**Product: small condenser for a spirit still**

**Who and why**
- Small distillers and serious hobbyists need a compact water-cooled condenser that clamps into standard 1.5 inch pipework.
- It hangs upright below the vapour pipe, with either end up. Product leaves at the bottom, open to the air.

**Duty**
- Condense 2 kW of strong spirit vapour (78 °C) with 3 litres a minute of mains water at 10 to 20 °C.
- Vapour may reach 100 °C on weak runs. Users start the water first.
- Water side: 6 bar working, 9 bar test.
- No removable seal between water and product.
- A straight 7 mm brush must pass through every vapour passage.

**Must fit**
- 300 ±1 mm between clamp faces.
- ISO 2852 clamp faces, size 38: 50.5 mm across, rim 2.85 mm, back cone 20°, gasket groove 1.6 mm deep on a 43.5 mm circle with a 1.2 mm bottom radius. Gasket opening 35.6 mm.
- The clamps have a 44 mm throat. Keep hose connections out of the first 20 mm behind each face.
- Hose barbs with taper R1/4 male threads, both on one side. The connections they screw into end within 50 mm of the centreline.

**Targets**
- Dry mass under 1 kg, as it may hang from one clamp.
- 2,000 a year.
- Factory cost about €45. Prefer fewer joints and set-ups to extra performance.

**Environment**
- Spirit vapour, mains water, citric cleaner, damp rooms. Food-contact materials only.

**Our shop and suppliers**
- A sanitary-fittings maker with CNC milling and turning, presses, laser cutting, rolls, sawing, tube bending, TIG and laser welding, furnace brazing, grinding and polishing. Castings, forgings, mouldings and plating are bought out.
- Stainless tube is stocked up to 25 mm; larger tube is a special order.

# The design

## What the fit leaves open

The clamp faces fix the length, and the gasket opening fixes the bundle: every tube mouth must lie inside 35.6 mm. A fatter jacket between the ends therefore gains no straight tubes. I keep the shell at 38 mm, which also passes the 44 mm clamp throat.

Three load cases follow:

- **Water pressure:** 6 bar, tested at 9 bar. I rate the jacket at 6.9 bar for margin.
- **Normal run:** strong spirit at 78 °C, with water and shell at 10 °C. I put two thirds of the difference across the water film, so the tubes run 68 × 2/3 = 45 K hotter than the shell. Weak runs at 100 °C make this about 60 K.
- **Mistaken dry start:** tubes at 100 °C in a shell at 20 °C, 80 K apart.

## How many tubes

The ports sit 35 mm from the faces. The jacket above the upper port's edge traps air, so I count only 268 mm of each tube as wetted. I estimate 630 W/m²K for slow water in an open jacket. Three litres a minute carries 209 W/K, so heat = 209 × (78 − inlet) × (1 − e^(−UA/209)).

| Bundle | Wetted area | Duty, water at 20 °C | Verdict |
|---|---|---|---|
| Four 12 mm tubes | 0.040 m² | 1.4 kW | Too little surface |
| Six 10 mm, five round one | 0.051 m² | 1.7 kW | Chosen |
| Seven 10 mm, six round one | 0.059 m² | just under 2.0 kW | One more tube and two more welds |

Seven tubes would still not quite reach 2 kW at 20 °C. They would also make all twelve webs between neighbouring holes 2.15 mm wide; with six tubes only five webs are that narrow and the other five are 4.3 mm. The cost aim favours six. But six fall short with warm water, and about 0.3 kW of spirit vapour then leaves at the open bottom, where a flame or spark can light it. Before release the bundle must get more wetted surface, at least 0.060 m² by the same sum, with the thrust and web stresses worked out again and 2 kW at 20 °C confirmed by a test at full duty. The model doesn't have this surface yet: it shows the six tubes.

The five outer tubes stand on a 24.5 mm circle. The bundle is 34.5 mm across and clears the 35.6 mm shell bore by 0.55 mm a side. The ports face a 4.4 mm gap between two tubes, so water reaches the middle.

Baffles would stir the water, but their tube holes would leave only 0.5 mm of rim inside the shell. The jacket stays open.

## Letting the tubes grow

| Option | Result |
|---|---|
| Floating tube sheet with a seal | Only 0.55 mm between bundle and shell for the seal, and a seal between water and product is ruled out |
| Bellows in the shell | Relieves the thrust, but adds two pieces and two welds |
| Fixed sheets, all welded | Fewest joints; the welds carry the thrust. Chosen |

With rigid sheets, 45 K would give 17×10⁻⁶ × 45 × 193,000 / (1/170 + 1/139) ≈ 11 kN, from 170 mm² of tube and 139 mm² of shell. The 3 mm sheets bend and bring this down to an estimated 7.2 kN, about 1.4 kN on each outer tube. A thicker sheet would move it back towards 11 kN.

- **Tube weld, 1 mm throat:** 1,400 / (π × 10 × 1) = 45 MPa shear.
- **Neck fillet, 1.6 mm leg:** 7,200 / (π × 38 × 1.13) = 53 MPa.

Hot 304 yields in shear at about 98 MPa. Water pressure adds little: 0.69 MPa on 604 mm² of sheet is about 420 N.

## One metal throughout

Copper tubes look tempting, but 1 mm of stainless adds only 0.001 / 16 = 0.00006 m²K/W to a total of 0.0016, about 4%. Stainless steel 304 suits spirit, cold mains water and citric cleaner, and it welds to itself without brazing alloy.

## The end as a single piece

A clamp ferrule with a separate tube sheet needs another weld at each end, 4,000 a year. I turn both as one cup, 10 mm long. Its 41.5 mm neck takes the shell 3 mm deep against a shoulder. Both ends are alike, so the condenser fits either way up.

The tubes pass through and finish flush with the clamp face. Their outsides reach 34.5 mm across, inside the gasket opening.

## Hose connections

Each socket is 16 mm across, with 12 mm of Rp1/4 thread for the taper barb. The thread stops 8.5 mm above the weld lip. The socket ends 41.5 mm from the centreline, and its foot starts 26 mm behind the clamp face, leaving room for the clamp and the torch.

## Making 2,000 a year

| Piece | Count | Material | Process | What it asks of the shape |
|---|---|---|---|---|
| Shell | 1 | 304 sheet, 1.2 mm | Laser cut, roll, seam weld, drill, polish | Seam between two tubes, so its root is clear of the bundle |
| End flange | 2 | 304 bar, 55 mm | Turn; mill face, holes and groove; grind after welding | Radii in inside corners, grinding stock on the face |
| Vapour tube | 6 | 304 tube, 10 × 1 mm | Saw, weld, grind flush | Square ends, cut 1 mm long in all |
| Water socket | 2 | 304 bar, 18 mm | Turn, thread, part off, mill saddle | Lead-in to the thread, weld lip at the foot |

The shell is over our 25 mm stock limit, so it is rolled. A sawn 286 mm length of 38 × 1.2 tube would replace it unchanged. A 2 mm wall would add about 0.2 kg, break the mass limit, and leave a 34 mm bore that the bundle can't enter.

Only stock tube, bar and sheet are bought. Clamps, gaskets, barbs and the flow switch belong to the still.

## Closing the jacket

1. Weld both sockets to the shell and dress inside while it is open.
2. Stand the tubes in the first flange and tack them, using the second flange to hold them parallel. Remove it.
3. Slide the bundle into the shell, with a gap between tubes facing the ports.
4. Fit the second flange. Countersinks behind its holes lead the tubes in.
5. Purge with argon and weld the necks, then fuse the twelve tube mouths. The proud tube ends serve as filler.
6. Grind both faces, polish, passivate and water test.

## Check against the brief

| Target | Verdict |
|---|---|
| 2 kW, water at 10 to 20 °C | Missed: about 2.0 kW at 10 °C, 1.7 kW at 20 °C; the bundle needs at least 0.060 m², then a test |
| 300 ±1 mm | Met: 300 mm, ground after welding |
| Clamp faces and gasket | Met at both ends: 50.5 mm across, rim 2.85 mm, cone 20°, groove 1.6 mm deep on 43.5 mm with a 1.2 mm radius; mouths within 34.5 mm |
| 44 mm throat; first 20 mm clear | Met: 41.5 mm neck; 26 mm clear |
| R1/4 barbs, one side, within 50 mm | Met: Rp1/4 ports in one line, ending at 41.5 mm |
| 6 bar, 9 bar test | To be tested; shell hoop stress at 9 bar is 0.9 × 17.8 / 1.2 = 13 MPa |
| No removable seal between water and product | Met: welds only |
| 7 mm brush | Met: 8 mm straight bore |
| Food contact, damp, cleaner | Not shown: 304, passivated after welding, suits all but the hot water crevices, which must change as below |
| Under 1 kg | Met: about 840 g |
| 2,000 a year | Not shown: stock material and no dedicated casting or forging tools help, but shop hours for 24,000 tube welds must be worked out |
| €45 | Not costed; material and shop time are still to be added up. Served by six tubes, one-piece ends, no bellows and four kinds of piece |

Weak spots still open:

- **Thermal stress:** the webs between holes reach an estimated 200 MPa in a normal run, a little over hot yield, and about 270 MPa on a weak one. Below twice hot yield, 340 MPa, they should settle in the first runs, but a dry start brings 200 × 80/45 ≈ 360 MPa. The new bundle needs stronger webs or less thrust, then a cycling test.
- **Weak runs and dry starts:** 60 K raises the weld stresses to about 60 and 71 MPa, and 80 K to about 79 and 94 MPa, only 4% under yield on an estimated thrust. The welds aren't shown to hold a dry start; they need thicker throats or less thrust. Dry starts also let all the spirit vapour out at the bottom, where it can catch fire, so the still has a flow switch in the condenser's water line that cuts its heating whenever the water runs at less than 3 litres a minute, at the cost of one more bought part there. The condenser's instructions forbid heating without it.
- **Trapped air:** about 26 mm of jacket above the upper port stays dry. This leaves room for the clamp and the torch, but the new bundle must make up the lost surface.
- **Crevices:** the tubes aren't expanded, so a 0.05 mm gap round each one holds water behind its weld. At 78 to 100 °C, chlorides there can crack stressed 304. The tubes must be expanded to close the gaps, or the metal changed to a duplex grade.
- **Tight bundle:** with every play and tolerance to one side, the 0.55 mm beside the bundle shrinks to an estimated 0.2 mm.
- **Barbs:** parallel-thread barbs that seal on a washer don't suit; the socket's end face is only 0.7 mm wide.

design.py (build123d, millimetres) builds the pieces and their assembly, and ends with product, the parts list, where each made piece names the folder of its shop programs. Its other words: bodies: what moves as one, the first standing still; joins: how the copies of a body hold; order: each copy with the way it comes from, and how far; part_of: the larger machine; yearly: how many are made in a year; spec: the ratings, loads, sizes and flows of such a product.

FILE: design.py
"""Six-tube shell-and-tube condenser with 1.5 inch clamp ends: one weldment in stainless steel 304."""
from math import asin, atan2, degrees, hypot, radians, sin, tan

from build123d import *


MATERIAL = "stainless steel 304"
LENGTH = 300  # over the clamp faces

# Shell: 38 x 1.2 seam-welded sanitary tube. The shop stocks none, so it is rolled from sheet
SHELL_D = 38
SHELL_WALL = 1.2
SHELL_PLAY = 0.3  # in the flange's neck
SEAM_ANGLE = 72  # from the ports: the seam lies between two tubes and is polished out
PORT_FROM_FACE = 35

# End flange: ISO 2852 clamp face, size 38, in one piece with the tube sheet. The far face is alike
FLANGE_D = 50.5
FLANGE_L = 10
RIM_T = 2.85
RIM_BREAK = 0.2
CONE_ANGLE = 20
NECK_D = 41.5  # takes the shell's end; the fillet weld round its outside is not drawn
NECK_BLEND = 1.2
GROOVE_D = 43.5
GROOVE_DEPTH = 1.6
GROOVE_R = 1.2
GROOVE_ANGLE = 23
SHEET_T = 3
RECESS_D = 37  # behind the tube sheet
RECESS_R = 0.4
SEAT_DEPTH = 3  # the shell goes so far into the neck, up to a shoulder
SEAT_R = 0.2
HOLE_LEAD = 0.7  # countersink behind each hole, which leads the tube in

# Vapour tubes: five round one. They are welded standing proud, and ground flush with the clamp faces
TUBE_D = 10
TUBE_WALL = 1
TUBE_PLAY = 0.1  # in the tube sheet
MOUTH_R = 0.5  # the weld rounds the mouth; no tool cuts it
TUBE_CIRCLE = 24.5
RING_TUBES = 5

# Water sockets
SOCKET_D = 16
SOCKET_REACH = 41.5  # from the shell's axis
SOCKET_BREAK = 0.5
FOOT_D = 18  # a lip round the foot, which is fused to the shell as the weld's bead
FOOT_KNEE, FOOT_TOP = 18.5, 21  # the lip's slope, from the shell's axis
THREAD_D = 13.157  # Rp1/4 to ISO 7-1: taper R1/4 barbs seal in the thread, with tape
THREAD_PITCH = 25.4 / 19  # 19 threads an inch
THREAD_L = 12  # full thread
THREAD_LEAD_D = 13.6  # countersink
PORT_D = 11.5  # the thread's core, and the hole in the shell

SEAT_Z = FLANGE_L - SEAT_DEPTH
SEAT_D = SHELL_D + SHELL_PLAY
SHELL_L = LENGTH - 2 * SEAT_Z
SHELL_BORE = SHELL_D - 2 * SHELL_WALL
PORTS_Z = (PORT_FROM_FACE - LENGTH / 2, LENGTH / 2 - PORT_FROM_FACE)
CONE_TOP = RIM_T + (FLANGE_D - NECK_D) / 2 * tan(radians(CONE_ANGLE))
GROOVE_APEX = GROOVE_DEPTH - GROOVE_R + GROOVE_R / sin(radians(GROOVE_ANGLE))
TUBE_BORE = TUBE_D - 2 * TUBE_WALL
TUBE_HOLE = TUBE_D + TUBE_PLAY
# The ports (+x) open between two tubes, so that the water reaches the middle of the bundle.
TUBE_PLACES = [Location(), *PolarLocations(TUBE_CIRCLE / 2, RING_TUBES, start_angle=180)]


def make_shell():
    """Along z, about its middle; the ports look to +x."""
    with BuildPart() as shell:
        with BuildSketch():
            Circle(SHELL_D / 2)
            Circle(SHELL_BORE / 2, mode=Mode.SUBTRACT)
        extrude(amount=SHELL_L / 2, both=True)
        with BuildSketch(Plane.YZ):
            with Locations(*[(0, z) for z in PORTS_Z]):
                Circle(PORT_D / 2)
        extrude(amount=SHELL_D, mode=Mode.SUBTRACT)
    return shell.part


def make_end_flange():
    """Clamp face on z = 0, neck toward +z."""
    rim, neck, seat, recess = FLANGE_D / 2, NECK_D / 2, SEAT_D / 2, RECESS_D / 2
    with BuildPart() as flange:
        with BuildSketch(Plane.XZ) as cup:
            Polygon((0, 0), (rim, 0), (rim, RIM_T), (neck, CONE_TOP), (neck, FLANGE_L), (seat, FLANGE_L),
                    (seat, SEAT_Z), (recess, SEAT_Z), (recess, SHEET_T), (0, SHEET_T), align=None)
            fillet(cup.vertices().sort_by_distance((neck, CONE_TOP))[0], NECK_BLEND)
            fillet(cup.vertices().sort_by_distance((seat, SEAT_Z))[0], SEAT_R)
            fillet(cup.vertices().sort_by_distance((recess, SHEET_T))[0], RECESS_R)
            fillet(cup.vertices().sort_by_distance((rim, RIM_T))[0], RIM_BREAK)
            chamfer(cup.vertices().sort_by_distance((rim, 0))[0], RIM_BREAK)
        revolve(axis=Axis.Z)
        # Groove for the gasket's bead
        with BuildSketch(Plane.XZ) as groove:
            half = GROOVE_APEX * tan(radians(GROOVE_ANGLE))
            with Locations((GROOVE_D / 2, 0)):
                Polygon((-half, 0), (half, 0), (0, GROOVE_APEX), align=None)
            fillet(groove.vertices().sort_by(Axis.Y)[-1], GROOVE_R)
        revolve(axis=Axis.Z, mode=Mode.SUBTRACT)
        with Locations((0, 0, SHEET_T)), Locations(*TUBE_PLACES):
            CounterSinkHole(TUBE_HOLE / 2, TUBE_HOLE / 2 + HOLE_LEAD, counter_sink_angle=90)
    return flange.part


def make_vapour_tube():
    """Along z, about its middle; as welded and ground."""
    with BuildPart() as tube:
        with BuildSketch():
            Circle(TUBE_D / 2)
            Circle(TUBE_BORE / 2, mode=Mode.SUBTRACT)
        extrude(amount=LENGTH / 2, both=True)
        mouths = tube.edges().filter_by(GeomType.CIRCLE).group_by(SortBy.RADIUS)[0]
        fillet(mouths, MOUTH_R)
    return tube.part


def make_water_socket():
    """Along z; the shell's axis is its x axis."""
    with BuildPart() as socket:
        with BuildSketch():
            Circle(SOCKET_D / 2)
        extrude(amount=SOCKET_REACH)
        chamfer(socket.edges().sort_by(Axis.Z)[-1], SOCKET_BREAK)
        # Weld lip
        with BuildSketch(Plane.XZ):
            Polygon((0, 0), (FOOT_D / 2, 0), (FOOT_D / 2, FOOT_KNEE), (SOCKET_D / 2, FOOT_TOP), (0, FOOT_TOP),
                    align=None)
        revolve(axis=Axis.Z)
        with Locations((0, 0, SOCKET_REACH)):
            Hole(PORT_D / 2)
            CounterSinkHole(THREAD_D / 2, THREAD_LEAD_D / 2, THREAD_L, counter_sink_angle=90)
        # Saddle
        with BuildSketch(Plane.YZ):
            Circle(SHELL_D / 2)
        extrude(amount=FOOT_D, both=True, mode=Mode.SUBTRACT)
    return socket.part


TOE = (SOCKET_REACH - SOCKET_BREAK, SOCKET_D / 2)
ROLL = degrees(asin(FLANGE_D / 2 / hypot(*TOE)) - atan2(TOE[1], TOE[0]))
POSE = Pos(0, 0, FLANGE_D / 2) * Rot(0, ROLL, 0) * Rot(-90, 0, 0)


def posed(x, y, z):
    return [round(v, 2) for v in (POSE * Pos(x, y, z)).position]


if __name__ == "__main__":
    shell, flange, tube, socket = make_shell(), make_end_flange(), make_vapour_tube(), make_water_socket()
    assembly = Compound(children=[
        POSE * shell,  # Shell-1
        POSE * Pos(0, 0, -LENGTH / 2) * flange,  # End flange-1
        POSE * Pos(0, 0, LENGTH / 2) * Rot(180, 0, 0) * flange,  # End flange-2
        *[POSE * place * tube for place in TUBE_PLACES],  # Vapour tube
        *[POSE * Pos(0, 0, z) * Rot(0, 90, 0) * socket for z in PORTS_Z],  # Water socket
    ])

FLANGES = ["End flange-1", "End flange-2"]
SOCKETS = ["Water socket-1", "Water socket-2"]
TUBES = [f"Vapour tube-{n + 1}" for n in range(len(TUBE_PLACES))]
PORT_WAY = list(Plane(POSE).x_dir)
JACKET_BAR = 6.9  # working pressure of the water side
THRUST = 7200  # N: tubes that run 45 K hotter than the shell push the tube sheets apart

product = {
    "name": "Six-tube clamp-end condenser",
    "yearly": 2000,
    "part_of": "still",  # clamped upright in use; gaskets, clamps, hose barbs and the flow switch belong to the still
    "pieces": {
        "Shell": {"folder": "shell", "material": MATERIAL, "finish": "polished stainless steel"},
        "End flange": {"folder": "end_flange", "material": MATERIAL, "finish": "polished stainless steel"},
        "Vapour tube": {"folder": "vapour_tube", "material": MATERIAL, "finish": "stainless steel"},
        "Water socket": {"folder": "water_socket", "material": MATERIAL, "finish": "stainless steel",
                         "threads": [{"male": False, "d": THREAD_D, "pitch": THREAD_PITCH,
                                      "from": [0, 0, SOCKET_REACH], "to": [0, 0, SOCKET_REACH - THREAD_L]}]},
    },
    "bodies": {"condenser": ["Shell-1", *FLANGES, *TUBES, *SOCKETS]},
    # All TIG with argon inside: fillets round the sockets; 1.6 fillets outside the necks, with no root in the bore;
    # each tube's whole wall fused to the tube sheet, with a throat of 1 or more after grinding
    "joins": [
        *[[socket, "Shell-1", "weld"] for socket in SOCKETS],
        *[[flange, "Shell-1", "weld"] for flange in FLANGES],
        *[[tube, flange, "weld"] for tube in TUBES for flange in FLANGES],
    ],
    # The necks centre the flanges on the shell, and the tubes turn the second flange to the first.
    # Flanges and tubes are only tacked until all are in place
    "order": [
        {"put": ["Shell-1"]},
        {"put": SOCKETS, "from": PORT_WAY, "travel": 30},
        {"group": "bundle", "steps": [{"put": ["End flange-1"]}, {"put": TUBES, "from": [0, 1, 0], "travel": 20}]},
        {"put": ["@bundle"], "from": [0, -1, 0], "travel": LENGTH + 10},
        {"put": ["End flange-2"], "from": [0, 1, 0], "travel": 30},
    ],
    "spec": {
        "size": [None, LENGTH, FLANGE_D],
        "grams": 835,
        # Both ends also mate with ISO 2852 clamps, size 38; only the ports are listed
        "mates": [[socket, "Rp1/4"] for socket in SOCKETS],
        "loads": [{"in": "Shell-1", "bar": JACKET_BAR},
                  {"on": "End flange-1", "newtons": THRUST, "way": [0, -1, 0]},
                  {"on": "End flange-2", "newtons": THRUST, "way": [0, 1, 0]}],
        "flows": [
            {"of": "water", "bar": JACKET_BAR, "bore": 8,
             "in": posed(SOCKET_REACH - 2, 0, PORTS_Z[0]), "out": posed(SOCKET_REACH - 2, 0, PORTS_Z[1])},
            *[{"of": "steam", "bar": 0.1, "bore": TUBE_BORE,
               "in": posed(x, y, LENGTH / 2 - 2), "out": posed(x, y, 2 - LENGTH / 2)}
              for x, y, _ in (place.position for place in TUBE_PLACES)],
        ],
    },
}
